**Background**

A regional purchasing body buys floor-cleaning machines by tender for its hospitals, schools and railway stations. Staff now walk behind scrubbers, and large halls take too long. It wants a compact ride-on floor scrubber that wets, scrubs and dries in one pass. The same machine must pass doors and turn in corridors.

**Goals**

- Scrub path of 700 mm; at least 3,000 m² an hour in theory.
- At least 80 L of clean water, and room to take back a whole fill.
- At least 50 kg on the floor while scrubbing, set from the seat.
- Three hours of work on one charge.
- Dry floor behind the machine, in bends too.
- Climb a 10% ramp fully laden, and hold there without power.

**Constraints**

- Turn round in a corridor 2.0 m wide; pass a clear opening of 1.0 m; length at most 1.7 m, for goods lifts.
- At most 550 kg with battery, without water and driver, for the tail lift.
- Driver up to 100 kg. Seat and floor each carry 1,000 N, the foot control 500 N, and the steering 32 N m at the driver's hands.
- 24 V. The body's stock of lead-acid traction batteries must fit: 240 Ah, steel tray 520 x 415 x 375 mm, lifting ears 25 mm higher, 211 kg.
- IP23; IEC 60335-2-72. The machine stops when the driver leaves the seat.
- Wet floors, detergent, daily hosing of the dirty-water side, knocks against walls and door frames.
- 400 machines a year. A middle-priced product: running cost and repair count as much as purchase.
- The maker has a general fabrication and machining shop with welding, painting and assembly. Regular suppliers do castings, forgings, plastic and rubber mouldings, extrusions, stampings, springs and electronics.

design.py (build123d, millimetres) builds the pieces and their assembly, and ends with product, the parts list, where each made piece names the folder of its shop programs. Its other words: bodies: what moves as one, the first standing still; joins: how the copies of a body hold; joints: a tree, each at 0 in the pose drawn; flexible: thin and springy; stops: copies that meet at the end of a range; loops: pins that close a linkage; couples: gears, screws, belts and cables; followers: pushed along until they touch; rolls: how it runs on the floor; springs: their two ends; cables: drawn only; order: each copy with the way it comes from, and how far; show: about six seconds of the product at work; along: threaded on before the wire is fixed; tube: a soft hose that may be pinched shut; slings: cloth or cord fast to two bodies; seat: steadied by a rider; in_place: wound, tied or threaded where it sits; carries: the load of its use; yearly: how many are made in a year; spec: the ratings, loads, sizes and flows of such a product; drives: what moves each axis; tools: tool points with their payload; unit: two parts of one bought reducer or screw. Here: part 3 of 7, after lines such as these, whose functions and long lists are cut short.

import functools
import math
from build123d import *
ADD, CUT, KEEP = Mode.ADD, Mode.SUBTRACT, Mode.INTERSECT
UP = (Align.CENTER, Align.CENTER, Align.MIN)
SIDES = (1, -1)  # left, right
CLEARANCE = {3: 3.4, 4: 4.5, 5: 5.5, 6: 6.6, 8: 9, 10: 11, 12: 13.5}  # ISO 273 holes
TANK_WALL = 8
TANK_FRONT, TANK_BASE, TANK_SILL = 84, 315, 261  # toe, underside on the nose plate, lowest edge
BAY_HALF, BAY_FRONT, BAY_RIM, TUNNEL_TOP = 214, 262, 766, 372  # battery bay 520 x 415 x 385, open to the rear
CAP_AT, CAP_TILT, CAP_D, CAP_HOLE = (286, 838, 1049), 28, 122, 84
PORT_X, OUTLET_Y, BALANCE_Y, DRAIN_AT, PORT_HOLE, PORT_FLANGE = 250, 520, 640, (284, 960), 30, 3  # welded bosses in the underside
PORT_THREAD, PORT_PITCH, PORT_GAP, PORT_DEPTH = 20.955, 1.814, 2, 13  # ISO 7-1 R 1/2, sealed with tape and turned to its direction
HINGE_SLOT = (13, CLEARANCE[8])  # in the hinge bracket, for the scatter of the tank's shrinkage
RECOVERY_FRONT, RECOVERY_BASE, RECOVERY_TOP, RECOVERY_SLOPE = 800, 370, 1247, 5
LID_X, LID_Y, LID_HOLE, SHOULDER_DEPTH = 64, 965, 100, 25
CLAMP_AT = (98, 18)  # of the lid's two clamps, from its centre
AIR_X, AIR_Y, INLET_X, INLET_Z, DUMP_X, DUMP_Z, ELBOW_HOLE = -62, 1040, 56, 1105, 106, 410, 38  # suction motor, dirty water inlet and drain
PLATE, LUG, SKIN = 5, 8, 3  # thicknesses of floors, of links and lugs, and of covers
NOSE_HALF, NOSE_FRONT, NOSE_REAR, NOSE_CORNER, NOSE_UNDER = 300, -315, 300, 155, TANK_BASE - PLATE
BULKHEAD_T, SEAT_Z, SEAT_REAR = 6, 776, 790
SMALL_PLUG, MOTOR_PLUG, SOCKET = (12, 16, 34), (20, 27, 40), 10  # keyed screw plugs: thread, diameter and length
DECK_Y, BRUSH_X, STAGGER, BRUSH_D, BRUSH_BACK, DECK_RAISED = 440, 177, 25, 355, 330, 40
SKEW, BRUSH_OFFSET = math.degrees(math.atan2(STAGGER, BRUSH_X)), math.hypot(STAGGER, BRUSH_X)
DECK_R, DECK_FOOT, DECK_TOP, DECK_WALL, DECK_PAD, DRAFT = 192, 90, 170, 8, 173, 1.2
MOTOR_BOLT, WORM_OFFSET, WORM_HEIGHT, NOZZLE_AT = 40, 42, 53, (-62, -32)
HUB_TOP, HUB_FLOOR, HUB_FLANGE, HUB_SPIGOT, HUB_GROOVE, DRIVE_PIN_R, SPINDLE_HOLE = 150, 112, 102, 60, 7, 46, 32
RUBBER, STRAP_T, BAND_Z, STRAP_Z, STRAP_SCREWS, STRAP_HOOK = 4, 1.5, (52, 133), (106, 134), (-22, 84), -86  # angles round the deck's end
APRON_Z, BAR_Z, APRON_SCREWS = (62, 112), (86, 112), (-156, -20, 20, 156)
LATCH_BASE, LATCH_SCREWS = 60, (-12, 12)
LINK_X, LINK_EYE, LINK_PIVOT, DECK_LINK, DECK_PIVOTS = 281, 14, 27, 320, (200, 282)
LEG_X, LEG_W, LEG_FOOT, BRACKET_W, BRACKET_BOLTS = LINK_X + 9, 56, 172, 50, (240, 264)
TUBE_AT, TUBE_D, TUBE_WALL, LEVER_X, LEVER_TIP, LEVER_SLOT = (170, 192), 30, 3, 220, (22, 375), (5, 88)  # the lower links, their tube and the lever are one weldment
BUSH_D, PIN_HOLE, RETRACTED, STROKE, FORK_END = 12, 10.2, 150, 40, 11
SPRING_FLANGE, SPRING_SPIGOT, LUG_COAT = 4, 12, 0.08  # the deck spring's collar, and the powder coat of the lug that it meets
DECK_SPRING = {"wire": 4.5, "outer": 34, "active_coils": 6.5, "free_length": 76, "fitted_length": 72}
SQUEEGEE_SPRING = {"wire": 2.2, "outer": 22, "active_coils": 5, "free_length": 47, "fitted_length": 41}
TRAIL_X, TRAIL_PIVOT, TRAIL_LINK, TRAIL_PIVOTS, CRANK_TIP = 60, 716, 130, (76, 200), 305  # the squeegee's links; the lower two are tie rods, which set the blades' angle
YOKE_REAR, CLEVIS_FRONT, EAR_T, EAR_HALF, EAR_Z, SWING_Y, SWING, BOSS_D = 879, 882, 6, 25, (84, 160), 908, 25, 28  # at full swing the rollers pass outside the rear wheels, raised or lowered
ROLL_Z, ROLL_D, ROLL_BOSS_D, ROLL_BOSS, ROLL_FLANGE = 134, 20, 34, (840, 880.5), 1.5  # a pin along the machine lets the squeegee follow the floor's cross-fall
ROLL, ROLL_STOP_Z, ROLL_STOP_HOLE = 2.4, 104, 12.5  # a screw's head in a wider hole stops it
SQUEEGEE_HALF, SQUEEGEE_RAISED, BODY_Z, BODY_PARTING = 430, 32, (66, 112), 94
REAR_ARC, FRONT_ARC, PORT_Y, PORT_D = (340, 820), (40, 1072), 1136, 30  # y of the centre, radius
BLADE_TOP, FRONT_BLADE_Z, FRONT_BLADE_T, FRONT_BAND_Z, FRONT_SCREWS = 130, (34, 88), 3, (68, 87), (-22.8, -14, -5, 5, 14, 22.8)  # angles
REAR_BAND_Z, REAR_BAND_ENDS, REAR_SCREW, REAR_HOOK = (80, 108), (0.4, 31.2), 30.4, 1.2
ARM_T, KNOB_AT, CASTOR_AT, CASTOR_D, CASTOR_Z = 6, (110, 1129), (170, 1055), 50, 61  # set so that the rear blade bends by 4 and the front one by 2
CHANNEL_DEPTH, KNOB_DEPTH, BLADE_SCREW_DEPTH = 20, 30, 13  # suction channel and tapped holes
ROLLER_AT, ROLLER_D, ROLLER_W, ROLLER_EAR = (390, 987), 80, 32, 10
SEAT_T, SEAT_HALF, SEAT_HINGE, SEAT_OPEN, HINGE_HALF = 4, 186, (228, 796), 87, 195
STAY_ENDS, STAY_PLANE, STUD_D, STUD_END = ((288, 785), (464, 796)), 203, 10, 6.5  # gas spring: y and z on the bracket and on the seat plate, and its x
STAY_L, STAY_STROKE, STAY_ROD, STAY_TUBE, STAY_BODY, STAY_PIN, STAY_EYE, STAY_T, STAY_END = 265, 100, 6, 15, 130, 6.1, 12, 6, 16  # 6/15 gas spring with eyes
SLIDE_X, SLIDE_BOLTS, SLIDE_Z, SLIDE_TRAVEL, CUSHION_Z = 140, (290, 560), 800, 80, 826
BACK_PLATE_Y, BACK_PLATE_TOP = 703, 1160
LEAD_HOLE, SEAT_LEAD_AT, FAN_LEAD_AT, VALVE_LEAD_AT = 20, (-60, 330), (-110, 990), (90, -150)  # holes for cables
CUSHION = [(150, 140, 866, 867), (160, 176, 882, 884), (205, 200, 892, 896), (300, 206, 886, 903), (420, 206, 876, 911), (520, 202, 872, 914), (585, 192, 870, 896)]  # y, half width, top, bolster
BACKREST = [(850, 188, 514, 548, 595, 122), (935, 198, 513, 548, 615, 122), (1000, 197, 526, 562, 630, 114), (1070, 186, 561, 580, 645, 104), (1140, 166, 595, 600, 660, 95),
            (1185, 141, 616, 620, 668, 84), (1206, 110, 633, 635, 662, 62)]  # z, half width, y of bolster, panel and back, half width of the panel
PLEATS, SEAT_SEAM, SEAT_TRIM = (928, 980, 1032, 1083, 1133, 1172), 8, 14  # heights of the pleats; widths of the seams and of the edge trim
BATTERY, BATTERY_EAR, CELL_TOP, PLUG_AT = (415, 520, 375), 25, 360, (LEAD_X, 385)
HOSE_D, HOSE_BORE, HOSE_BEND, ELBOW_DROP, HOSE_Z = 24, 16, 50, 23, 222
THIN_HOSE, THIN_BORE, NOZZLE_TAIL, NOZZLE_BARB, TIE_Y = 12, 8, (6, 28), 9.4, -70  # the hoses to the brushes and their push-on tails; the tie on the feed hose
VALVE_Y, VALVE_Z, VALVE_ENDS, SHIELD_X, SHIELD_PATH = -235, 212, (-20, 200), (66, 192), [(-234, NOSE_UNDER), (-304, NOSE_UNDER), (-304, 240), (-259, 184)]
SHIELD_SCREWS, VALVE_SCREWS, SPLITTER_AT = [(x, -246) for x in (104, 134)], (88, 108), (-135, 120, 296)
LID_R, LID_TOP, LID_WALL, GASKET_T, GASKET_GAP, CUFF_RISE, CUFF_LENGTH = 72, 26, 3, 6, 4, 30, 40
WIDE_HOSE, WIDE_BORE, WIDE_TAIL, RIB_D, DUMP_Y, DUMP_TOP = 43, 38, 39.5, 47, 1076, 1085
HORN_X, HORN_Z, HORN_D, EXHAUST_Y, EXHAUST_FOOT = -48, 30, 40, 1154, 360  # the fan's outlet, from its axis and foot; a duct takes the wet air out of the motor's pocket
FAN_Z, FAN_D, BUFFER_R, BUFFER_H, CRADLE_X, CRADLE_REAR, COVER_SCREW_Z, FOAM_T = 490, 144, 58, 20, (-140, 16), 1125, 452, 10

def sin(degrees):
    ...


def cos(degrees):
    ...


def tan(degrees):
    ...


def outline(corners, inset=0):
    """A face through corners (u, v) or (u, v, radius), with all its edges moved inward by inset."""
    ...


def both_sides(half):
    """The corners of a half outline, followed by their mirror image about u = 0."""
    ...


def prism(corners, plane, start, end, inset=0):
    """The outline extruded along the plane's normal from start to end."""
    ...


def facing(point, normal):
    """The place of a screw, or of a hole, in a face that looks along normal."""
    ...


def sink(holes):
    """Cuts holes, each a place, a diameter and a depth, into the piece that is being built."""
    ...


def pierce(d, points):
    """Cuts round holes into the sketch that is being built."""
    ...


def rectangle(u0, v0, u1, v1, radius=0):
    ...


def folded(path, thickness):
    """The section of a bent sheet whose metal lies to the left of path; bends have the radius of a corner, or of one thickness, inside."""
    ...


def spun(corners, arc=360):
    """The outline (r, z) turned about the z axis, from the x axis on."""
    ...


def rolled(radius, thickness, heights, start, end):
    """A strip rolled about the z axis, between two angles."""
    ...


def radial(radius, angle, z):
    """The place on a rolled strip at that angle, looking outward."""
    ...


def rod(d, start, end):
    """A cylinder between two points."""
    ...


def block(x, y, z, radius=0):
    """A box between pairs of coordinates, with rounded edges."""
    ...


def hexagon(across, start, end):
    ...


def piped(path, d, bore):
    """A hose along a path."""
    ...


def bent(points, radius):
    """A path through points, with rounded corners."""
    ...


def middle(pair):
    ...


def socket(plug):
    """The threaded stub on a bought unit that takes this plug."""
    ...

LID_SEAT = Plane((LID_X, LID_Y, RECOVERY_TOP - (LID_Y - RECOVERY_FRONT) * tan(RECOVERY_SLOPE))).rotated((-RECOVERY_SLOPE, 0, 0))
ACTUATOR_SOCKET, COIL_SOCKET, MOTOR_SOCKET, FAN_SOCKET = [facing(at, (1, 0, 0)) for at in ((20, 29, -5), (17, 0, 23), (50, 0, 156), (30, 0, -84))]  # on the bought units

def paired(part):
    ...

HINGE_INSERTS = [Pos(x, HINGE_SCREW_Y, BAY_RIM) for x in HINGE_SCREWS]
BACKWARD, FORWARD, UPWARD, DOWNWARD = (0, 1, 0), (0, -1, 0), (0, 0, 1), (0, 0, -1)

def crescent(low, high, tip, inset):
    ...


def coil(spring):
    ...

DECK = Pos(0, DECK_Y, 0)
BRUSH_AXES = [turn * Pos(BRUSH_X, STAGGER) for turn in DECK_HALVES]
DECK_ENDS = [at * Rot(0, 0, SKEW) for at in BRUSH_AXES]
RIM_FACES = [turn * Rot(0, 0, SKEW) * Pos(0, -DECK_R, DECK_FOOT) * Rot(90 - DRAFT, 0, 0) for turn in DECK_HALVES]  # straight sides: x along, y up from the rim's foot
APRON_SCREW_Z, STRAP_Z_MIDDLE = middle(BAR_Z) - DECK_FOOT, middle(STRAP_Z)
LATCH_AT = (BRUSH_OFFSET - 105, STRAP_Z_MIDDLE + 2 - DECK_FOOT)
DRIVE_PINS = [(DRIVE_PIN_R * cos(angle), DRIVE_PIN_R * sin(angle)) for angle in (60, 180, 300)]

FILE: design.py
def make_brush_back():
    """With six sprung fingers round its bore, ramped both ways so that it pulls off by hand, holes for the drive pins and a trough that passes the solution."""
    top, foot, bore = HUB_FLANGE, HUB_FLANGE - 24, HUB_SPIGOT / 2 + 0.2
    with BuildPart() as back:
        add(spun([(bore, foot), (BRUSH_BACK / 2, foot), (BRUSH_BACK / 2, top - 6, 4), (84, top), (79, top - 10), (64, top - 10), (60, top), (37, top), (37, foot + 3), (bore + 2, foot + 3),
                  (bore + 2, top - 1), (bore, top - 1), (bore - 0.8, top - 4), (bore - 0.8, top - 6.2), (bore, top - HUB_GROOVE)]))
        add([block((28, 34), (-1.5, 1.5), (foot + 3, top)).rotate(Axis.Z, angle) for angle in range(0, 360, 60)], mode=CUT)
        sink([(Pos(x, y, top), 10.6, 14) for x, y in DRIVE_PINS] + [(Pos(71.5 * cos(angle), 71.5 * sin(angle), top), 12, 24) for angle in range(30, 360, 60)])
    return back.part


def make_bristles():
    top, tips, reach = HUB_FLANGE - 24, DECK_RAISED, BRUSH_D / 2 - 6
    with BuildPart() as bristles:
        add(spun([(88, top), (86, tips), (reach - 3, tips), (BRUSH_BACK / 2 - 6, top)]))
        add([rod(12, (BRUSH_BACK / 2 - 10, 0, top + 4), (reach + 1, 0, tips - 3)).rotate(Axis.Z, i * 360 / 56) for i in range(56)])
        add(rod(BRUSH_D + 10, (0, 0, tips), (0, 0, top)), mode=KEEP)
    return bristles.part


def make_splash_band():
    with BuildPart() as band:
        add(rolled(DECK_R, RUBBER, BAND_Z, -90, 90))
        sink([(radial(DECK_R + RUBBER + 1, angle, STRAP_Z_MIDDLE), CLEARANCE[5], 8) for angle in STRAP_SCREWS])
    return band.part


def make_band_strap():
    outside = DECK_R + RUBBER + STRAP_T
    with BuildPart() as strap:
        add(rolled(DECK_R + RUBBER, STRAP_T, STRAP_Z, -89.5, 89.5))
        sink([(radial(outside + 1, angle, STRAP_Z_MIDDLE), CLEARANCE[5], 4) for angle in STRAP_SCREWS] + [(radial(outside + 1, STRAP_HOOK, STRAP_Z_MIDDLE + 2), 6, 4)])
    return strap.part


def apron_strip(heights, thickness):
    with BuildPart() as strip:
        with BuildSketch():
            add(outline(rectangle(1 - BRUSH_OFFSET, heights[0] - DECK_FOOT, BRUSH_OFFSET - 1, heights[1] - DECK_FOOT, 2)))
            pierce(CLEARANCE[5], [(x, APRON_SCREW_Z) for x in APRON_SCREWS])
        extrude(amount=thickness)
    return strip.part


def make_apron():
    return apron_strip(APRON_Z, RUBBER)


def make_apron_bar():
    return apron_strip(BAR_Z, SKIN)


def toggle_latch(reach, height, hook, screws):
    """A base, a draw bar whose hook ends at (reach, hook) and a lever over it; z stands off the base."""
    with BuildPart() as latch:
        add([block((-LATCH_BASE / 3, LATCH_BASE / 3), (-7, 7), (0, 2)), block((LATCH_BASE / 3 - 2, LATCH_BASE / 2), (-7, 7), (0, height + 8), 1)])
        add(prism(folded([(LATCH_BASE / 2 - 4, height + 4), (52, height + 10, 30), (78, height + 4)], 2), Plane.XZ, -7, 7))
        add([block((LATCH_BASE / 2 - 2, reach + 3), (-5, 5), (height + 1, height + 3.5)), rod(4.5, (reach, 0, height + 2), (reach, 0, hook))])
        if screws:
            sink([(Pos(x, 0, 2), CLEARANCE[5], 2) for x in screws])
    return latch.part


def make_band_latch():
    hook = RIM_FACES[0].inverse() * DECK_ENDS[0] * radial(DECK_R + RUBBER + 0.2, STRAP_HOOK, STRAP_Z_MIDDLE + 2)
    return toggle_latch(hook.position.X - LATCH_AT[0] - 0.6, RUBBER + STRAP_T, hook.position.Z, LATCH_SCREWS)


def make_nozzle():
    """Its two barbs grip the braided hose without a clip"""
    (foot, tip), stem, barb = NOZZLE_TAIL, THIN_BORE / 2, NOZZLE_BARB / 2
    with BuildPart() as nozzle:
        add([rod(12, (0, 0, -14), (0, 0, 0)), hexagon(17, 0, foot)])
        add(spun([(0, foot), (stem, foot), (stem, tip - 14), (barb, tip - 14), (stem, tip - 7), (barb, tip - 7), (stem - 0.5, tip), (0, tip)]))
        Cylinder(2.5, 80, mode=CUT)
    return nozzle.part


# ---------------------------------------------------------------- deck lift
def link_blank(length, eye=LINK_EYE):
    """Along y from its first pivot, with bores for flanged bushes."""
    with BuildPart() as link:
        with BuildSketch(Plane.YZ):
            with Locations((length / 2, 0)):
                SlotCenterToCenter(length, 2 * eye)
            pierce(BUSH_D, [(0, 0), (length, 0)])
        extrude(amount=LUG / 2, both=True)
    return link.part


def make_upper_link():
    return link_blank(DECK_LINK)


def make_lower_link():
    tube = (TUBE_AT[0] - LINK_PIVOT, TUBE_AT[1] - DECK_PIVOTS[0])
    with BuildPart() as link:
        add(link_blank(DECK_LINK))
        with BuildSketch(Plane.YZ):
            add(outline([(tube[0] - 70, -LINK_EYE), (tube[0], tube[1] - 23, 60), (tube[0] + 70, -LINK_EYE), (tube[0] + 50, LINK_EYE), (tube[0] - 50, LINK_EYE)]))
        extrude(amount=LUG / 2, both=True)
    return link.part


def make_lift_tube():
    with BuildPart() as tube:
        Cylinder(TUBE_D / 2, 2 * LINK_X - LUG)
        Cylinder(TUBE_D / 2 - TUBE_WALL, 2 * LINK_X - LUG, mode=CUT)
    return tube.part


def make_lift_lever():
    """About the tube; it runs forward under the nose plate and up through it."""
    y, z = LEVER_TIP[0] - TUBE_AT[0], LEVER_TIP[1] - TUBE_AT[1]
    with BuildPart() as lever:
        with BuildSketch(Plane.YZ):
            add(outline([(25, -22, 20), (25, 24, 20), (y + 42, 62, 20), (y + 11, z + 13, 10), (y - 12, z + 13, 10), (y - 6, 24, 50), (-40, -22, 60)]))
            pierce(TUBE_D + 0.4, [(0, 0)])
            pierce(PIN_HOLE, [(y, z)])
        extrude(amount=LUG / 2, both=True)
    return lever.part


def make_deck_bracket():
    """The left one, about its upright leg; the foot points inward."""
    top, half = DECK_PIVOTS[1] + LINK_EYE, BRACKET_W / 2
    with BuildPart() as bracket:
        add(prism(folded([(BRACKET_BOLTS[0] - 14 - LEG_X, DECK_PAD), (LUG / 2, DECK_PAD), (LUG / 2, top)], LUG), Plane.XZ, -half, half))
        add(prism(both_sides([(half, DECK_PAD), (half, top - 50), (LINK_EYE, top, 12)]), Plane.YZ, -100, 100), mode=KEEP)
        sink([(Pos(x - LEG_X, 0, DECK_PAD + LUG), CLEARANCE[8], LUG) for x in BRACKET_BOLTS] + [(facing((LUG / 2, 0, z), (1, 0, 0)), 8, LUG) for z in DECK_PIVOTS])
    return bracket.part


def make_actuator_case():
    """About its rear pin, pushing along y; the motor hangs under the tube."""
    with BuildPart() as case:
        add([prism([(-FORK_END, -11, 10), (16, -11), (16, 11), (-FORK_END, 11, 10)], Plane.YZ, -12, 12), block((-20, 20), (14, 44), (-55, 18), 5)])
        add([rod(31, (0, 40, 0), (0, RETRACTED - 27, 0)), rod(38, (0, 40, -35.5), (0, RETRACTED - 27, -35.5)), ACTUATOR_SOCKET * socket(SMALL_PLUG)])
        add([block((-6.3, 6.3), (-20, 12), (-20, 20)), rod(10.1, (-20, 0, 0), (20, 0, 0)), rod(20.1, (0, 40, 0), (0, RETRACTED, 0)), rod(25.1, (0, 40, 0), (0, 50 + STROKE, 0))], mode=CUT)
    return case.part


def make_actuator_rod():
    """About its front pin."""
    inner = 40 - RETRACTED
    with BuildPart() as ram:
        add([rod(25, (0, inner, 0), (0, inner + 10, 0)), rod(20, (0, inner, 0), (0, -20, 0)), prism([(-25, -11), (11, -11, 10), (11, 11, 10), (-25, 11)], Plane.YZ, -12, 12)])
        add([block((-4.4, 4.4), (-19, 20), (-20, 20)), rod(10.1, (-20, 0, 0), (20, 0, 0))], mode=CUT)
    return ram.part


def make_eye_bolt(length):
    """DIN 444 LB M10, along -y from its eye."""
    with BuildPart() as bolt:
        add([rod(18, (-6, 0, 0), (6, 0, 0)), rod(10, (0, -6, 0), (0, -length, 0))])
        add(rod(10.1, (-6, 0, 0), (6, 0, 0)), mode=CUT)
    return bolt.part


def make_spring_collar():
    """Screwed on the locking patch of the deck's eye bolt; it centres the spring, and meets the nearer lug when the deck hangs."""
    flange, spigot, top = DECK_SPRING["outer"] / 2, DECK_SPRING["outer"] / 2 - DECK_SPRING["wire"] - 0.5, SPRING_FLANGE + SPRING_SPIGOT
    with BuildPart() as collar:
        add(spun([(5, 0), (flange, 0), (flange, SPRING_FLANGE), (spigot, SPRING_FLANGE), (spigot, top - 1), (spigot - 1, top), (5, top)]))
    return collar.part


def make_deck_spring():
    return coil(DECK_SPRING)


def make_squeegee_spring():
    return coil(SQUEEGEE_SPRING)


# ---------------------------------------------------------------- squeegee lift
YOKE_Y, YOKE_HALF = TRAIL_PIVOT + TRAIL_LINK, TRAIL_X - LUG / 2 - 1
BOSS_ENDS = (EAR_Z[0] + EAR_T + 1, EAR_Z[1] - EAR_T - 1.5)


def make_trail_link():
    return link_blank(TRAIL_LINK, LINK_EYE - 1)


def make_tie_rod():
    """Along y from its first eye: a turnbuckle with right- and left-hand M10 ends and their lock nuts."""
    eye, along = LINK_EYE - 2, Rot(-90, 0, 0)
    with BuildPart() as tie:
        for end, way in ((0, 1), (TRAIL_LINK, -1)):
            add([rod(2 * eye, (-LUG / 2, end, 0), (LUG / 2, end, 0)), block((-LUG / 2, LUG / 2), sorted((end, end + way * 24)), (-6, 6))])
        add(rod(10, (0, 23, 0), (0, TRAIL_LINK - 23, 0)))
        add([along * hexagon(16, *span) for span in ((32, 37), (38, TRAIL_LINK - 38), (TRAIL_LINK - 37, TRAIL_LINK - 32))])
        add([rod(BUSH_D, (-LUG, end, 0), (LUG, end, 0)) for end in (0, TRAIL_LINK)], mode=CUT)
    return tie.part


def make_trail_crank():
    arm, eye = CRANK_TIP - TRAIL_PIVOTS[1], LINK_EYE - 1
    with BuildPart() as crank:
        with BuildSketch(Plane.YZ):
            add(outline([(-eye, -eye, 12), (TRAIL_LINK + eye, -eye, 12), (TRAIL_LINK + eye, eye, 12), (24, eye + 6, 14), (eye - 2, arm + eye, 10), (-eye, arm + eye, 10)]))
            pierce(BUSH_D, [(0, 0), (TRAIL_LINK, 0)])
            pierce(PIN_HOLE, [(0, arm)])
        extrude(amount=LUG / 2, both=True)
    return crank.part


def make_yoke():
    """About the line of the links' rear pivots."""
    rear = YOKE_REAR - YOKE_Y
    with BuildPart() as yoke:
        add(prism(folded([(YOKE_HALF, -16), (YOKE_HALF, rear, 1.5 * LUG), (-YOKE_HALF, rear, 1.5 * LUG), (-YOKE_HALF, -16)], LUG), Plane.XY, TRAIL_PIVOTS[0] - 14, TRAIL_PIVOTS[1] + 14))
        sink([(facing((side * YOKE_HALF, 0, z), (side, 0, 0)), 8, LUG) for side in SIDES for z in TRAIL_PIVOTS])
        sink([(facing((0, rear, z), BACKWARD), d, LUG) for z, d in ((ROLL_Z, ROLL_BOSS_D + 0.3), (ROLL_STOP_Z, ROLL_STOP_HOLE))])
    return yoke.part


ROLL_GROOVE = CLEVIS_FRONT - ROLL_BOSS[0] + ROLL_FLANGE + 2.2  # from the clevis: bushes, boss, washer and 0.2 of play


def make_roll_boss():
    """From its rear face forward, bored for two flanged bushes."""
    length, outside, bore = ROLL_BOSS[1] - ROLL_BOSS[0], ROLL_BOSS_D / 2, ROLL_D / 2 + 1.5
    with BuildPart() as boss:
        add(spun([(bore + 0.5, 0), (outside - 1, 0), (outside, 1), (outside, length - 1), (outside - 1, length), (bore + 0.5, length), (bore, length - 0.5), (bore, 0.5)]))
    return boss.part


def make_roll_pin():
    """From the clevis's front forward; its foot is plug-welded into the web."""
    r, end = ROLL_D / 2, ROLL_GROOVE + 5
    with BuildPart() as pin:
        add(spun([(0, 1 - EAR_T), (r, 1 - EAR_T), (r, ROLL_GROOVE), (r - 0.5, ROLL_GROOVE), (r - 0.5, ROLL_GROOVE + 1.3), (r, ROLL_GROOVE + 1.3), (r, end - 1), (r - 1, end), (0, end)]))
    return pin.part


def make_swing_clevis():
    """About the swing axis; the edges of its web stop the arm."""
    web, (foot, top) = CLEVIS_FRONT - SWING_Y, EAR_Z
    with BuildPart() as clevis:
        add(prism(folded([(16, top), (web, top), (web, foot), (16, foot)], EAR_T), Plane.YZ, -EAR_HALF, EAR_HALF))
        add(prism(both_sides([(EAR_HALF, web), (EAR_HALF, 16, 12)]), Plane.XY, foot, top), mode=KEEP)
        sink([(Pos(0, 0, top), 12.1, EAR_T), (Pos(0, 0, foot + EAR_T), 10, EAR_T)])
        sink([(facing((0, web, z), FORWARD), d, EAR_T) for z, d in ((ROLL_Z, ROLL_D + 0.1), (ROLL_STOP_Z, 6))])
    return clevis.part


def make_swing_boss():
    (foot, top), outside = BOSS_ENDS, BOSS_D / 2
    with BuildPart() as boss:
        add(spun([(7.5, foot), (outside - 1, foot), (outside, foot + 1), (outside, top - 1), (outside - 1, top), (7.5, top), (7, top - 0.5), (7, foot + 0.5)]))
    return boss.part


def make_swing_arm():
    """About the swing axis; its shoulders meet the clevis at each end of the swing. The knobs sit in slots that open to the rear, so a snagged squeegee pulls off"""
    stop = Vector(EAR_HALF, CLEVIS_FRONT + EAR_T - SWING_Y).rotate(Axis.Z, SWING)
    nose = Vector(0, -21)
    shoulder = nose + (stop - nose) * 1.4
    (knob_x, knob_y), (castor_x, castor_y) = [(x, y - SWING_Y) for x, y in (KNOB_AT, CASTOR_AT)]
    with BuildPart() as arm:
        with BuildSketch():
            add(outline(both_sides([(0, nose.Y, 19), (shoulder.X, shoulder.Y, 8), (62, 90, 30), (castor_x + 20, castor_y - 20, 16), (castor_x + 20, castor_y + 18, 16), (knob_x + 24, knob_y - 24, 20),
                                    (knob_x + 20, knob_y + 14, 10), (knob_x - 22, knob_y + 14, 10), (56, 168, 30)])))
            pierce(BOSS_D + 0.3, [(0, 0)])
            with Locations(*[(side * knob_x, knob_y + 15) for side in SIDES]):
                SlotCenterToCenter(30, CLEARANCE[8], rotation=90, mode=CUT)
            pierce(10, [(side * castor_x, castor_y) for side in SIDES])
        extrude(amount=ARM_T)
    return arm.part


# ---------------------------------------------------------------- squeegee, drawn about the swing axis
SQUEEGEE = Pos(0, SWING_Y, 0)
REAR_CENTRE, FRONT_CENTRE = Pos(0, REAR_ARC[0] - SWING_Y) * Rot(0, 0, 90), Pos(0, FRONT_ARC[0] - SWING_Y) * Rot(0, 0, 90)  # x points to the blade's middle
REAR_R, FRONT_R = REAR_ARC[1], FRONT_ARC[1] - 0.2  # the faces on which the blades lie
REAR_SPAN, FRONT_SPAN = math.degrees(math.asin(SQUEEGEE_HALF / (REAR_R + RUBBER))), math.degrees(math.asin((SQUEEGEE_HALF - 3) / FRONT_R))
ROLLERS, KNOBS = [[(side * x, y - SWING_Y) for side in SIDES] for x, y in (ROLLER_AT, KNOB_AT)]
REAR_HOLES = [REAR_CENTRE * radial(REAR_R, side * REAR_SCREW, BODY_PARTING) for side in SIDES]
FRONT_HOLES = [FRONT_CENTRE * radial(FRONT_R, angle, middle(FRONT_BAND_Z)) * Rot(0, 180, 0) for angle in FRONT_SCREWS]
PORT_AT = Pos(0, PORT_Y - SWING_Y, BODY_Z[1] + 36)


def squeegee_casting():
    """A curved bar, drafted both ways from its parting, with a suction channel, a hose spigot and an ear at each end."""
    def crescent(inset, half):
        with BuildSketch(mode=Mode.PRIVATE) as plan:
            with Locations(REAR_CENTRE):
                Circle(REAR_ARC[1] - inset)
            with Locations(FRONT_CENTRE):
                Circle(FRONT_ARC[1] + inset, mode=CUT)
            add(outline(rectangle(inset - half, 0, half - inset, 400)), mode=KEEP)
        return plan.sketch

    foot, top = BODY_Z
    with BuildPart() as body:
        for z in BODY_Z:
            loft([Pos(0, 0, BODY_PARTING) * crescent(0, SQUEEGEE_HALF - 3), Pos(0, 0, z) * crescent(abs(z - BODY_PARTING) * tan(DRAFT), SQUEEGEE_HALF - 3)], ruled=True)
        loft([Pos(0, 0, foot) * crescent(9, 300), Pos(0, 0, foot + CHANNEL_DEPTH) * crescent(11, 300)], ruled=True, mode=CUT)
        fillet(body.edges().filter_by_position(Axis.Z, foot + CHANNEL_DEPTH - 0.1, foot + CHANNEL_DEPTH + 0.1), 3)
        with BuildSketch(Plane.XY.offset(BODY_PARTING)):
            for x, y in ROLLERS:
                with Locations(Pos(x, y) * Rot(0, 0, -math.degrees(math.atan2(x, y + SWING_Y - FRONT_ARC[0]))) * Pos(0, 21)):
                    SlotCenterToCenter(42, 30, rotation=90)
        extrude(amount=ROLLER_EAR / 2, both=True, taper=3)
        add(Pos(0, PORT_Y - SWING_Y) * spun([(0, top), (WIDE_BORE / 2 + 0.5, top), (WIDE_BORE / 2 - 0.5, PORT_AT.position.Z), (0, PORT_AT.position.Z)]))
    return body.part


def make_squeegee_body():
    with BuildPart() as body:
        add(squeegee_casting())
        sink([(PORT_AT, PORT_D, 80), *[(Pos(x, y, BODY_Z[1]), 8, KNOB_DEPTH) for x, y in KNOBS], *[(Pos(x, y, BODY_PARTING + ROLLER_EAR / 2), 10.2, ROLLER_EAR) for x, y in ROLLERS]])
        sink([(at, 5, BLADE_SCREW_DEPTH) for at in REAR_HOLES + FRONT_HOLES])
    return body.part


def make_rear_blade():
    with BuildPart() as blade:
        add(rolled(REAR_R, RUBBER, (SQUEEGEE_RAISED, BLADE_TOP), -REAR_SPAN, REAR_SPAN))
        sink([(radial(REAR_R + RUBBER + 1, side * REAR_SCREW, BODY_PARTING), CLEARANCE[5], 8) for side in SIDES])
    return blade.part


def make_blade_band():
    """About the height of its screw; the other one is the same band upside down."""
    outside = REAR_R + RUBBER + STRAP_T
    with BuildPart() as band:
        add(rolled(REAR_R + RUBBER, STRAP_T, [z - BODY_PARTING for z in REAR_BAND_Z], *REAR_BAND_ENDS))
        sink([(radial(outside + 1, REAR_SCREW, 0), CLEARANCE[5], 4), (radial(outside + 1, REAR_HOOK, 0), 6, 4)])
    return band.part


BLADE_LATCH_ANGLE = 5.5  # its base is spot-welded to one band, and it hooks into the other


def make_blade_latch():
    radius, angle = REAR_R + RUBBER + 0.2, BLADE_LATCH_ANGLE + REAR_HOOK
    return toggle_latch(radius * sin(angle) - 0.6, 0, radius * cos(angle) - REAR_R - RUBBER - STRAP_T + 0.3, ())


def make_front_blade():
    """Notched, so that water gets in behind it."""
    foot = FRONT_BLADE_Z[0]
    with BuildPart() as blade:
        add(rolled(FRONT_R - FRONT_BLADE_T, FRONT_BLADE_T, FRONT_BLADE_Z, -FRONT_SPAN, FRONT_SPAN))
        add([rolled(FRONT_R - 6, 10, (foot - 1, foot + 10), angle - 0.2, angle + 0.2) for angle in range(-18, 19, 4)], mode=CUT)
        sink([(radial(FRONT_R + 1, angle, middle(FRONT_BAND_Z)), CLEARANCE[5], 6) for angle in FRONT_SCREWS])
    return blade.part


def make_front_band():
    inside = FRONT_R - FRONT_BLADE_T - STRAP_T
    with BuildPart() as band:
        add(rolled(inside, STRAP_T, FRONT_BAND_Z, -FRONT_SPAN, FRONT_SPAN))
        sink([(radial(inside + STRAP_T + 1, angle, middle(FRONT_BAND_Z)), CLEARANCE[5], 4) for angle in FRONT_SCREWS])
    return band.part


def make_roller():
    """Moulded, open underneath, with even walls."""
    outside, half = ROLLER_D / 2, ROLLER_W / 2
    with BuildPart() as roller:
        add(spun([(7.2, -half), (10.2, -half), (10.7, half - 3.5, 1.5), (outside - 4.1, half - 3.5, 1.5), (outside - 3.5, -half), (outside, -half), (outside - 0.6, half, 4), (7.2 + 0.3, half)]))
    return roller.part

def make_castor_fork():
    """About its axle, with an M10 stem."""
    with BuildPart() as fork:
        add(prism(folded([(14, -8), (14, 33), (-14, 33), (-14, -8)], 2.5), Plane.XZ, -13, 13))
        add([rod(10, (0, 0, 33), (0, 0, 72)), rod(8, (-15, 0, 0), (15, 0, 0))])
    return fork.part


def make_castor_wheel():
    with BuildPart() as wheel:
        add(spun([(4.1, -11), (CASTOR_D / 2, -10, 4), (CASTOR_D / 2, 10, 4), (4.1, 11)]))
    return wheel.part


# ---------------------------------------------------------------- seat and battery
SEAT_TOP = SEAT_Z + SEAT_T
SLIDE_SCREWS = [(side * SLIDE_X, y) for side in SIDES for y in SLIDE_BOLTS]


def make_hinge_bracket():
    (y, z), (stay_y, stay_z) = SEAT_HINGE, STAY_ENDS[0]
    rear = stay_y + 12
    with BuildPart() as bracket:
        add(prism(folded([(-HINGE_HALF, z + 13), (-HINGE_HALF, BAY_RIM), (HINGE_HALF, BAY_RIM), (HINGE_HALF, z + 13)], SEAT_T), Plane.XZ, -rear, 20 - y))
        add(prism([(y - 20, BAY_RIM), (rear, BAY_RIM), (rear, stay_z + 10, 9), (y + 8, z + 13, 10), (y - 11, z + 13, 10), (y - 20, z - 16)], Plane.YZ, -300, 300), mode=KEEP)
        sink([(facing((HINGE_HALF, stay_y, stay_z), (1, 0, 0)), STUD_D + 0.2, SEAT_T)])
        sink([(facing((side * HINGE_HALF, y, z), (side, 0, 0)), 8.2, SEAT_T) for side in SIDES])
        with BuildSketch(*HINGE_INSERTS):
            SlotOverall(*HINGE_SLOT)
        extrude(amount=SEAT_T, mode=CUT)
    return bracket.part


def make_seat_plate():
    """Its folded sides run forward to the hinge; their noses stop it past centre."""
    (y, z), front, rear, edge = SEAT_HINGE, BAY_FRONT - 4, SEAT_REAR, SEAT_Z + 2 * SEAT_T
    nose = Vector(-16, BAY_RIM + SEAT_T - z).rotate(Axis.Z, -SEAT_OPEN) + Vector(y, z)
    with BuildPart() as plate:
        add(prism(folded([(-SEAT_HALF, edge), (-SEAT_HALF, SEAT_Z), (SEAT_HALF, SEAT_Z), (SEAT_HALF, edge)], SEAT_T), Plane.XZ, -rear, -front))
        add(paired(prism([(nose.X, nose.Y), (y - 14, edge), (rear, edge), (rear, z + 4, 8), (front + 40, z + 16), (y - 22, z + 16, 3)], Plane.YZ, SEAT_HALF - SEAT_T, SEAT_HALF)))
        sink([(facing((side * SEAT_HALF, y, z), (side, 0, 0)), BUSH_D, SEAT_T) for side in SIDES] + [(Pos(*at, SEAT_TOP), CLEARANCE[8], SEAT_T) for at in SLIDE_SCREWS])
        sink([(Pos(*SEAT_LEAD_AT, SEAT_TOP), LEAD_HOLE, SEAT_T), (facing((SEAT_HALF, *STAY_ENDS[1]), (1, 0, 0)), STUD_D + 0.2, SEAT_T)])
    return plate.part


STAY_EYES = [Vector(STAY_PLANE, *end) for end in STAY_ENDS]
STAY_WAY, STAY_SHUT = (STAY_EYES[1] - STAY_EYES[0]).normalized(), (STAY_EYES[1] - STAY_EYES[0]).length
STUD_GROOVE = (3.5, 4.25)  # for a DIN 6799 5 clip, from the middle of the eye


def stay_stud(wall):
    """About the middle of the gas spring's eye; it is welded through a side whose outer face lies at x = wall."""
    foot, body, (start, end) = wall - SEAT_T - STAY_PLANE, STUD_D / 2, STUD_GROOVE
    pin, shoulder = (STAY_PIN - 0.14) / 2, -STAY_T / 2 - 0.25
    with BuildPart() as stud:
        add(spun([(0, foot), (body, foot), (body, shoulder), (pin, shoulder), (pin, start), (2.5, start), (2.5, end), (pin, end), (pin, STUD_END - 0.5), (pin - 0.5, STUD_END), (0, STUD_END)]))
    return stud.part


def make_bracket_stud():
    return stay_stud(HINGE_HALF)


def make_seat_stud():
    return stay_stud(SEAT_HALF)


def stay_helper(x, way):
    with BuildPart() as eye:  # a flat eye at x, its neck pointing along way
        Cylinder(STAY_EYE / 2, STAY_T)
        with Locations((way * (STAY_END - 3) / 2, 0, 0)):
            Box(STAY_END - 3, 0.8 * STAY_EYE, STAY_T)
        with Locations(Location((way * (STAY_END - 1.5), 0, 0), (0, 90, 0))):
            Cylinder(0.45 * STAY_EYE, 3)  # the round shoulder
        Cylinder(STAY_PIN / 2, STAY_T, mode=Mode.SUBTRACT)
    return eye.part.moved(Location((x, 0, 0)))


def make_stay_tube():
    with BuildPart() as tube:
        with Locations(Location((STAY_END, 0, 0), (0, 90, 0))):
            Cylinder(STAY_TUBE / 2, STAY_BODY, align=(Align.CENTER, Align.CENTER, Align.MIN))
        fillet(tube.faces().sort_by(Axis.X)[0].edges(), 0.2 * STAY_TUBE)
        fillet(tube.faces().sort_by(Axis.X)[-1].edges(), 0.1 * STAY_TUBE)
        with Locations(Location((STAY_END + STAY_BODY - 0.6 * STAY_TUBE, 0, 0), (0, 90, 0))):
            Torus(STAY_TUBE / 2 + 0.6, 1.2, mode=Mode.SUBTRACT)  # the groove rolled in to hold the rod's guide
        with Locations(Location((STAY_END + STAY_BODY, 0, 0), (0, 90, 0))):
            Cylinder(STAY_ROD / 2 + 0.1, STAY_BODY - 6, align=(Align.CENTER, Align.CENTER, Align.MAX), mode=Mode.SUBTRACT)
        add(stay_helper(0, 1))
    return tube.part


def make_stay_rod():
    with BuildPart() as rod:
        with Locations(Location((STAY_L - STAY_END, 0, 0), (0, 90, 0))):
            Cylinder(STAY_ROD / 2, STAY_L - 2 * STAY_END - 8 - STAY_STROKE, align=(Align.CENTER, Align.CENTER, Align.MAX))  # its inner end stops short of the tube's end when pushed in
        add(stay_helper(STAY_L, -1))
    return rod.part


def make_back_plate():
    half = BAY_HALF - 16
    with BuildPart() as plate:
        add(prism(folded([(BACK_PLATE_Y - 45, SEAT_TOP), (BACK_PLATE_Y, SEAT_TOP), (BACK_PLATE_Y, BACK_PLATE_TOP)], SKIN), Plane.YZ, -half, half))
        add(prism(both_sides([(SEAT_HALF - 16, SEAT_TOP), (SEAT_HALF - 16, 812, 10), (half, 840, 10), (half, 990, 100), (half - 22, BACK_PLATE_TOP, 14)]), Plane.XZ, -800, -600), mode=KEEP)
        sink([(facing((side * (half - 18), BACK_PLATE_Y, 1005), BACKWARD), 9, SKIN) for side in SIDES])
    return plate.part


def make_seat():
    """Bought: vinyl over foam on a steel pan, with bolsters, seams beside them, a pleated back and a trim round its edge."""
    with BuildPart() as cushion:
        for y, half, top, bolster in CUSHION:
            under = CUSHION_Z - 4 + max(0, 205 - y) / 3
            with BuildSketch(Plane.XZ.offset(-y)):
                add(outline(both_sides([(half, under, 10), (half, bolster, 14), (half - 42, bolster + 1, 24), (half * 0.56, top, 40), (0, top - 4, 200)])))
        loft()
    with BuildPart() as backrest:
        for z, half, bolster, panel, back, inner in BACKREST:
            with BuildSketch(Plane.XY.offset(z)):
                add(outline(both_sides([(0, back + 6, 300), (half - 3, back, 12), (half, bolster, 13), (half - 30, bolster - 1, 14), (inner + 4, panel + 1, 5), (0, panel + 5, 300)])))
        loft()
    with BuildPart() as seat:
        add([cushion.part, backrest.part])
        split(bisect_by=Plane.XY.offset(CUSHION_Z))
        for foot, top in zip(PLEATS, PLEATS[1:]):
            (y0, half0), (y1, half1) = [backrest_panel(z) for z in (foot, top)]
            lean = Plane((0, middle((y0, y1)), middle((foot, top))), x_dir=(1, 0, 0), z_dir=(0, foot - top, y1 - y0))
            half, height = min(half0, half1) - 2, math.hypot(top - foot, y1 - y0) / 2 - 0.6
            add(lean.location * block((-half, half), (-height, height), (-16, 5), 8))
        add(paired(cord([(inner + 5, panel, z) for z, _, _, panel, _, inner in BACKREST[1:]], SEAT_SEAM)), mode=CUT)
        add(paired(cord([(half * 0.56, y, top + 2) for y, half, top, _ in CUSHION[1:-1]], SEAT_SEAM)), mode=CUT)
        foot = CUSHION_Z + SEAT_TRIM / 2 + 3
        edge = [(half - 4, y, max(foot, CUSHION_Z + 6 + (205 - y) / 3)) for y, half, _, _ in CUSHION[1:-1]] + [(half - 5, back - 12, z) for z, half, _, _, back, _ in BACKREST[:-1]]
        front = (CUSHION[0][1] - 8, CUSHION[0][0] + 4, edge[0][2] + 2)
        add([rod(SEAT_TRIM - 1, (-front[0], *front[1:]), front), *paired(cord([(front[0] - 6, *front[1:]), *edge], SEAT_TRIM))])
    return seat.part


def cord(points, d):
    """A round bead along a curve through points."""
    path = Edge.make_spline([Vector(point) for point in points])
    with BuildPart(mode=Mode.PRIVATE) as run:
        with BuildSketch(Plane(path @ 0, z_dir=path % 0)):
            Circle(d / 2)
        sweep(path=path)
    return run.part


def backrest_panel(z):
    """y and half width of the backrest's middle panel at a height."""
    below, above = next((a, b) for a, b in zip(BACKREST, BACKREST[1:]) if z <= b[0])
    share = (z - below[0]) / (above[0] - below[0])
    return [below[i] + share * (above[i] - below[i]) for i in (3, 5)]


def make_slide_rails():
    """The fixed halves of the seat's slides, from their front screws; pegs end the travel."""
    length = SLIDE_BOLTS[1] - SLIDE_BOLTS[0]
    with BuildPart() as rails:
        with Locations(*[(side * SLIDE_X, 0) for side in SIDES]):
            add([prism(both_sides([(9, 0), (9, 8), (14, 8), (14, 17)]), Plane.XZ, -length - 30, 30), rod(8, (0, length / 2, 17), (0, length / 2, 22))])
        add(block((-SLIDE_X, SLIDE_X), (length + 10, length + 30), (0, 3)))
        sink([(facing((side * SLIDE_X, y, 0), DOWNWARD), 8, 15) for side in SIDES for y in (0, length)])
    return rails.part


def make_seat_pan():
    """With the moving halves of the slides; the rod across them frees both catches."""
    length, top = SLIDE_BOLTS[1] - SLIDE_BOLTS[0], CUSHION_Z - SLIDE_Z
    with BuildPart() as pan:
        add([prism(rectangle(-184, -60, 184, length + 20, 30), Plane.XY, top - 1.5, top), rod(7, (-SLIDE_X, 0, 20), (SLIDE_X + 60, 0, 20))])
        with Locations(*[(side * SLIDE_X, 0) for side in SIDES]):
            add(prism(rectangle(-17, 5, 17, top, 2), Plane.XZ, -length - 20, 40))
            add(prism(both_sides([(9.2, 0), (9.2, 7.8), (14.2, 7.8), (14.2, 17.05)]), Plane.XZ, -length - 30, 50), mode=CUT)
            add(block((-4.2, 4.2), (length / 2 - 4, length / 2 + 4 + SLIDE_TRAVEL), (17, 23)), mode=CUT)
    return pan.part


def make_slide_lever():
    with BuildPart() as lever:
        add(block((34, 47), (-26, 6), (-5.5, 5.5), 2))
        add(rod(7, (0, 0, 0), (43, 0, 0)), mode=CUT)
    return lever.part


CELLS = [(x * 135, y * 128) for x in (-1, 0, 1) for y in (-1.5, -0.5, 0.5, 1.5)]
BATTERY_AT = Pos(0, RECOVERY_FRONT - BULKHEAD_T - BATTERY[1] / 2, RECOVERY_BASE)


def make_battery_tray():
    with BuildPart() as tray:
        Box(*BATTERY, align=UP)
        fillet(tray.edges().filter_by(Axis.Z), 4)
        with BuildSketch(Plane.YZ):
            add(outline(both_sides([(45, BATTERY[2] - 1), (25, BATTERY[2] + BATTERY_EAR, 12)])))
        extrude(amount=BATTERY[0] / 2, both=True)
        add(rod(25, (-BATTERY[0], 0, BATTERY[2]), (BATTERY[0], 0, BATTERY[2])), mode=CUT)
        with Locations((0, 0, 4)):
            Box(3 * 135, 4 * 128, BATTERY[2] + BATTERY_EAR, align=UP, mode=CUT)
        add(block((PLUG_AT[0] - 40, PLUG_AT[0] + 40), (-BATTERY[1], -200), (CELL_TOP - 16, 500)), mode=CUT)
    return tray.part


def make_battery_cells():
    """Twelve 2 V cells with their filler caps and links."""
    with BuildPart() as cells:
        with Locations((0, 0, 4)):
            Box(3 * 135, 4 * 128, CELL_TOP - 10, align=UP)
        with Locations(*[(x, y, CELL_TOP - 6) for x, y in CELLS]):
            Box(131, 124, 6, align=UP)
        with Locations(*[(x, y, CELL_TOP) for x, y in CELLS]):
            Cylinder(15, 12, align=UP)
        add([block((x - 9, x + 9), (y + 36, y + 92), (CELL_TOP, CELL_TOP + 9)) for x, y in CELLS if y < 190])
    return cells.part


def make_battery_plug():
    with BuildPart() as plug:
        add(block((-28, 28), (-42, 42), (0, 26), 2))
    return plug.part


# ---------------------------------------------------------------- solution: tap, hoses, strainer and valve
ELBOW_Z, BARB = TANK_SILL - PORT_FLANGE - PORT_GAP - ELBOW_DROP, (16, 38)  # where a barb begins and ends, from its elbow
VALVE_AT = Pos(0, VALVE_Y, VALVE_Z)
SHIELD_SLOPE = (Vector(0, *SHIELD_PATH[-1]) - Vector(0, *SHIELD_PATH[-2])).normalized()
SHIELD_FACE = Plane(Vector(0, *SHIELD_PATH[-1]) - SHIELD_SLOPE * 16, x_dir=(1, 0, 0), z_dir=(0, SHIELD_SLOPE.Z, -SHIELD_SLOPE.Y)).location
FEED_HOSE = [(PORT_X, OUTLET_Y - BARB[0], ELBOW_Z), (PORT_X, 430, ELBOW_Z), (PORT_X, 340, HOSE_Z), (PORT_X, -20, HOSE_Z), (PORT_X, -120, VALVE_Z), (PORT_X + 8, VALVE_Y, VALVE_Z), (VALVE_ENDS[1] - 22, VALVE_Y, VALVE_Z)]
DELIVERY_HOSE = [(VALVE_ENDS[0] + 22, VALVE_Y, VALVE_Z), (SPLITTER_AT[0], VALVE_Y, VALVE_Z), (SPLITTER_AT[0], -110, VALVE_Z), (SPLITTER_AT[0], 30, SPLITTER_AT[2]), (SPLITTER_AT[0], SPLITTER_AT[1] - 16, SPLITTER_AT[2])]

SPLITTER_TAILS = [Vector(SPLITTER_AT) + (side * 12, 16, 0) for side in SIDES]
NOZZLES = [DECK * at * Pos(*NOZZLE_AT, DECK_TOP) for at in BRUSH_AXES]


def make_fill_cap():
    """Bought: a dished cap with a bar to pull it by; ramped beads on its slotted skirt catch behind the tank's wall."""
    skirt, bead = CAP_HOLE / 2 - 0.2, CAP_HOLE / 2 + 0.7
    with BuildPart() as cap:
        add(spun([(skirt - 2, -18), (skirt - 0.6, -18), (bead, -11), (bead, -TANK_WALL - 0.8), (skirt, 0.1 - TANK_WALL), (skirt, 0), (CAP_D / 2, 0), (CAP_D / 2, 12, 4), (CAP_D / 2 - 8, 12, 2),
                  (CAP_D / 2 - 14, 5), (0, 5), (0, 1), (skirt - 2, 1)]))
        add([block((skirt - 5, bead + 1), (-6, 6), (-18, 0)).rotate(Axis.Z, angle) for angle in range(0, 360, 36)], mode=CUT)
        grip = prism(both_sides([(CAP_D / 2 - 10, 4), (CAP_D / 2 - 14, 16, 10), (26, 22, 14), (12, 42, 14)]), Plane.XZ, -9, 9)
        add(grip.fillet(3, [e for e in grip.edges() if abs(e.center().Y) > 8 and e.center().Z > 5]))
    return cap.part


def make_port_boss():
    """Spin-welded into the tank's underside, Rp 1/2; z points away from the tank."""
    bore, body, foot = PORT_THREAD / 2, PORT_HOLE / 2, PORT_FLANGE - PORT_DEPTH - 3
    with BuildPart() as boss:
        add(spun([(bore, foot), (body, foot), (body, 0), (body + 4, 0), (body + 4, PORT_FLANGE), (bore, PORT_FLANGE)]))
    return boss.part


def tank_elbow():
    """Screwed into a boss, R 1/2; z points away from the tank and the barb along x."""
    tip = -PORT_GAP - PORT_DEPTH
    with BuildPart() as elbow:
        add([rod(PORT_THREAD, (0, 0, tip), (0, 0, 0)), hexagon(27, 0, 7), block((-11, BARB[0]), (-11, 11), (7, ELBOW_DROP + 11), 2), rod(HOSE_BORE, (0, 0, ELBOW_DROP), (BARB[1], 0, ELBOW_DROP))])
        add([rod(12, (0, 0, tip), (0, 0, ELBOW_DROP + 6)), rod(11, (0, 0, ELBOW_DROP), (BARB[1], 0, ELBOW_DROP))], mode=CUT)
    return elbow.part


def make_tank_elbow():
    return tank_elbow()


def make_tank_tap():
    with BuildPart() as tap:
        add([tank_elbow(), rod(9, (0, 0, ELBOW_DROP + 10), (0, 0, ELBOW_DROP + 16)), block((-22, 22), (-4, 4), (ELBOW_DROP + 15, ELBOW_DROP + 23), 2)])
    return tap.part


def make_feed_hose():
    return piped(bent(FEED_HOSE, HOSE_BEND), HOSE_D, HOSE_BORE)


def make_delivery_hose():
    return piped(bent(DELIVERY_HOSE, HOSE_BEND), HOSE_D, HOSE_BORE)


def make_balance_hose():
    """Joins the two wings of the tank."""
    return piped(Edge.make_line((BARB[0] - PORT_X, 0, 0), (PORT_X - BARB[0], 0, 0)), HOSE_D, HOSE_BORE)


def brush_hose(side, *corners):
    """From a tail of the splitter to a nozzle, with slack for the deck's travel"""
    tail, nozzle, height = SPLITTER_TAILS[side], NOZZLES[side].position + (0, 0, NOZZLE_TAIL[0]), SPLITTER_AT[2]
    return piped(bent([tail, tail + (0, 60, 0), *[(x, y, height) for x, y in corners], (nozzle.X, nozzle.Y, height), nozzle], 40), THIN_HOSE, THIN_BORE)


def make_left_brush_hose():
    return brush_hose(0, (135, 270))


def make_right_brush_hose():
    return brush_hose(1, (-215, 330))


def make_hose_clip(d):
    with BuildPart() as clip:
        add([spun(rectangle(d / 2, -4.5, d / 2 + 0.8, 4.5)), rod(7, (d / 2 + 3.7, -9, 0), (d / 2 + 3.7, 7, 0))])
    return clip.part


def make_valve_shield():
    with BuildPart() as shield:
        add(prism(folded(SHIELD_PATH, SKIN), Plane.YZ, *SHIELD_X))
        sink([(Pos(x, y, NOSE_UNDER), CLEARANCE[5], SKIN) for x, y in SHIELD_SCREWS] + [(SHIELD_FACE * Pos(x, 0), CLEARANCE[5], SKIN) for x in VALVE_SCREWS])
    return shield.part


VALVE_FOOT = VALVE_AT.inverse() * SHIELD_FACE * Pos(0, 0, -SKIN)


def make_valve_body():
    """Strainer and solenoid valve in one line along x, with a barb at each end."""
    start, end = VALVE_ENDS
    with BuildPart() as body:
        add([rod(HOSE_BORE, (start, 0, 0), (end, 0, 0)), rod(26, (start + 22, 0, 0), (end - 22, 0, 0)), block((40, 110), (-17, 17), (-16, 20), 3), rod(40, (132, 0, -18), (132, 0, 18))])
        add([rod(22, (166, 0, -44), (166, 0, 0)), VALVE_FOOT * block((VALVE_SCREWS[0] - 8, VALVE_SCREWS[1] + 4), (-8, 8), (-24, 0))])
        add(rod(11, (start, 0, 0), (end, 0, 0)), mode=CUT)
        sink([(VALVE_FOOT * Pos(x, 0), 5, 12) for x in VALVE_SCREWS])
    return body.part


def make_valve_coil():
    with BuildPart() as winding:
        add([block((-17, 17), (-16, 16), (0, 40), 3), COIL_SOCKET * socket(SMALL_PLUG)])
    return winding.part


def make_strainer_bowl():
    with BuildPart() as bowl:
        add(spun([(15, 0), (15, -22, 8), (0, -24), (0, -27), (18, -25, 10), (18, 0)]))
    return bowl.part


def make_splitter():
    """Hangs under the nose plate, and shares the solution between the two nozzles."""
    rise = NOSE_UNDER - SPLITTER_AT[2]
    with BuildPart() as splitter:
        add([block((-20, 20), (-16, 16), (-10, rise), 2), rod(HOSE_BORE, (0, -38, 0), (0, 0, 0)), *[rod(8, (x, 0, 0), (x, 36, 0)) for x in (-12, 12)]])
        add([rod(11, (0, -38, 0), (0, -6, 0)), rod(6, (-14, -9, 0), (14, -9, 0)), *[rod(5, (x, -9, 0), (x, 36, 0)) for x in (-12, 12)]], mode=CUT)
        sink([(Pos(0, 0, rise), CLEARANCE[5], rise + 10)])
    return splitter.part


# ---------------------------------------------------------------- recovery: lid, float, hoses and suction motor
LID_RIM = GASKET_GAP + LID_WALL
CUFF_AT = LID_SEAT.from_local_coords((0, 0, LID_TOP + 10))
AIR_WAY = Plane(CUFF_AT, x_dir=(AIR_X - CUFF_AT.X, AIR_Y - CUFF_AT.Y, 0), z_dir=(AIR_Y - CUFF_AT.Y, CUFF_AT.X - AIR_X, 0))  # the upright plane of the hose's arch
FAN_AT, FAN_H, INLET_TOP = Pos(AIR_X, AIR_Y, FAN_Z), 60, 95
BUFFERS = [(BUFFER_R * cos(angle), BUFFER_R * sin(angle)) for angle in (90, 210, 330)]
SHELF_Z = FAN_Z - BUFFER_H
HORN_END = EXHAUST_Y - 24
FLOAT_D, FLOAT_SEAT, FLOAT_Z = 44, -138, -237  # the ball rests under the air stream, and shuts the suction off 15 under the inlet's lip


def make_lid():
    """A moulded dome with a ring that finds the tank's opening and a spigot for the float's cage."""
    inside, ring = LID_TOP - LID_WALL, LID_HOLE / 2 - 0.6
    with BuildPart() as lid:
        add(spun([(20, 0), (22.3, 0), (22.7, inside, 1), (38, inside, 20), (ring - 2.4, inside - 5.5, 0.8), (ring - 2, -8), (ring - 0.2, -8), (ring, inside - 7.5, 0.6), (59, GASKET_GAP, 2), (LID_R, GASKET_GAP),
                  (LID_R - 0.05, LID_RIM, 1), (61, LID_RIM, 2), (55, inside - 6, 14), (39, LID_TOP, 23), (20.5, LID_TOP)]))
    return lid.part


def make_lid_gasket():
    """Closed-cell foam, drawn free; it lies round the lid's ring, and is squeezed by a third against the tank."""
    with BuildPart() as gasket:
        with BuildSketch():
            Circle(LID_R - 1)
            Circle(LID_HOLE / 2 - 0.6, mode=CUT)
        extrude(amount=GASKET_T)
    return gasket.part


def make_lid_clamp():
    """A turn button, about its thumb screw; the tip lies on the lid's rim."""
    reach = math.hypot(*CLAMP_AT) - LID_R + 7
    with BuildPart() as clamp:
        with BuildSketch():
            add(outline([(-reach, -6, 5), (8, -9, 8), (8, 9, 8), (-reach, 6, 5)]))
            pierce(CLEARANCE[5], [(0, 0)])
        extrude(amount=SKIN)
    return clamp.part


def make_float_cage():
    with BuildPart() as cage:
        add(spun([(22.4, 12), (22.3, 0), (20, 0), (20, FLOAT_SEAT), (23, FLOAT_SEAT), (23, FLOAT_Z - FLOAT_D / 2), (0, FLOAT_Z - FLOAT_D / 2), (0, FLOAT_Z - FLOAT_D / 2 - 3), (26, FLOAT_Z - FLOAT_D / 2 - 3), (26, 12)]))
        add([block((20, 30), (-6, 6), (FLOAT_Z - 14, FLOAT_SEAT - 8)).rotate(Axis.Z, angle) for angle in range(0, 360, 45)], mode=CUT)
    return cage.part


def make_float_filter():
    """A stainless mesh that is pushed over the cage's slots, and keeps lint and foam from the fan"""
    with BuildPart() as mesh:
        add(spun(rectangle(26, FLOAT_Z - FLOAT_D / 2, 26.6, FLOAT_SEAT + 4)))
    return mesh.part


def make_float_ball():
    with BuildPart() as ball:
        Sphere(FLOAT_D / 2)
    return ball.part


def make_hose_cuff():
    """A swivel elbow that plugs into the lid."""
    way, down = AIR_WAY.x_dir * cos(CUFF_RISE) + Vector(0, 0, sin(CUFF_RISE)), -LID_SEAT.z_dir
    with BuildPart() as cuff:
        Sphere(25.5)
        add(rod(52, way * 2, way * CUFF_LENGTH))
        split(bisect_by=Plane(down * 10, z_dir=-down))
        add(Plane(down * 10, z_dir=-down).location * spun([(0, 0), (20.5, 0), (20.2, -16), (0, -16)]))
        add([rod(WIDE_HOSE, way * (CUFF_LENGTH - 16), way * CUFF_LENGTH), rod(30, way * -6, way * CUFF_LENGTH), rod(31, down * -6, down * 30)], mode=CUT)
    return cuff.part


def air_path():
    """From the cuff over an arch and down the tank's back to the suction motor."""
    rise, span = 63, math.hypot(AIR_X - CUFF_AT.X, AIR_Y - CUFF_AT.Y)
    way = Vector(cos(CUFF_RISE), sin(CUFF_RISE))
    mouth = way * CUFF_LENGTH
    crest = mouth + Vector(rise * sin(CUFF_RISE), rise * (1 - cos(CUFF_RISE)))
    plumb = Vector(span, crest.Y - span + crest.X)
    with BuildLine(mode=Mode.PRIVATE) as path:
        Line(way * (CUFF_LENGTH - 16), mouth)
        TangentArc(mouth, crest, tangent=way)
        TangentArc(crest, plumb, tangent=(1, 0))
        Line(plumb, (span, FAN_Z + FAN_H + 5 - CUFF_AT.Z))
    return AIR_WAY.location * path.wire()


def make_air_hose():
    runs = air_path().edges()
    with BuildPart() as hose:
        add([piped(run, WIDE_HOSE, WIDE_BORE) for run in runs])
        for run in runs.filter_by(GeomType.CIRCLE):
            count = round(run.length / 8)
            add([piped(run.trim((i + 0.3) / count, (i + 0.75) / count), RIB_D, WIDE_BORE + 2) for i in range(count)])
    return hose.part


def make_suction_motor():
    with BuildPart() as motor:
        add(spun([(0, -95), (30, -95, 4), (30, -70), (44, -66, 4), (44, 0), (FAN_D / 2, 0, 3), (FAN_D / 2, FAN_H, 8), (WIDE_BORE / 2, FAN_H), (WIDE_BORE / 2, INLET_TOP), (16, INLET_TOP),
                  (16, FAN_H - 3), (FAN_D / 2 - 3, FAN_H - 3, 5), (FAN_D / 2 - 3, 14), (4.05, 14), (4.05, -6), (24.6, -6), (24.6, -84), (4.05, -84), (4.05, -92), (0, -92)]))
        add([rod(HORN_D, (HORN_X, 0, HORN_Z), (HORN_X, HORN_END - AIR_Y, HORN_Z)) - rod(FAN_D - 4, (0, 0, 0), (0, 0, FAN_H)), FAN_SOCKET * socket(MOTOR_PLUG)])
        add(rod(HORN_D - 8, (HORN_X, 0, HORN_Z), (HORN_X, HORN_END - AIR_Y, HORN_Z)), mode=CUT)
        sink([(facing((x, y, 0), DOWNWARD), 6, 12) for x, y in BUFFERS])
    return motor.part


def make_exhaust_duct():
    """Stretched over the fan's outlet, through the cover; about the fan."""
    return piped(bent([(HORN_X, HORN_END - 18 - AIR_Y, HORN_Z), (HORN_X, EXHAUST_Y - AIR_Y, HORN_Z), (HORN_X, EXHAUST_Y - AIR_Y, EXHAUST_FOOT - FAN_Z)], EXHAUST_Y - HORN_END), HORN_D + 6, 0.97 * HORN_D)
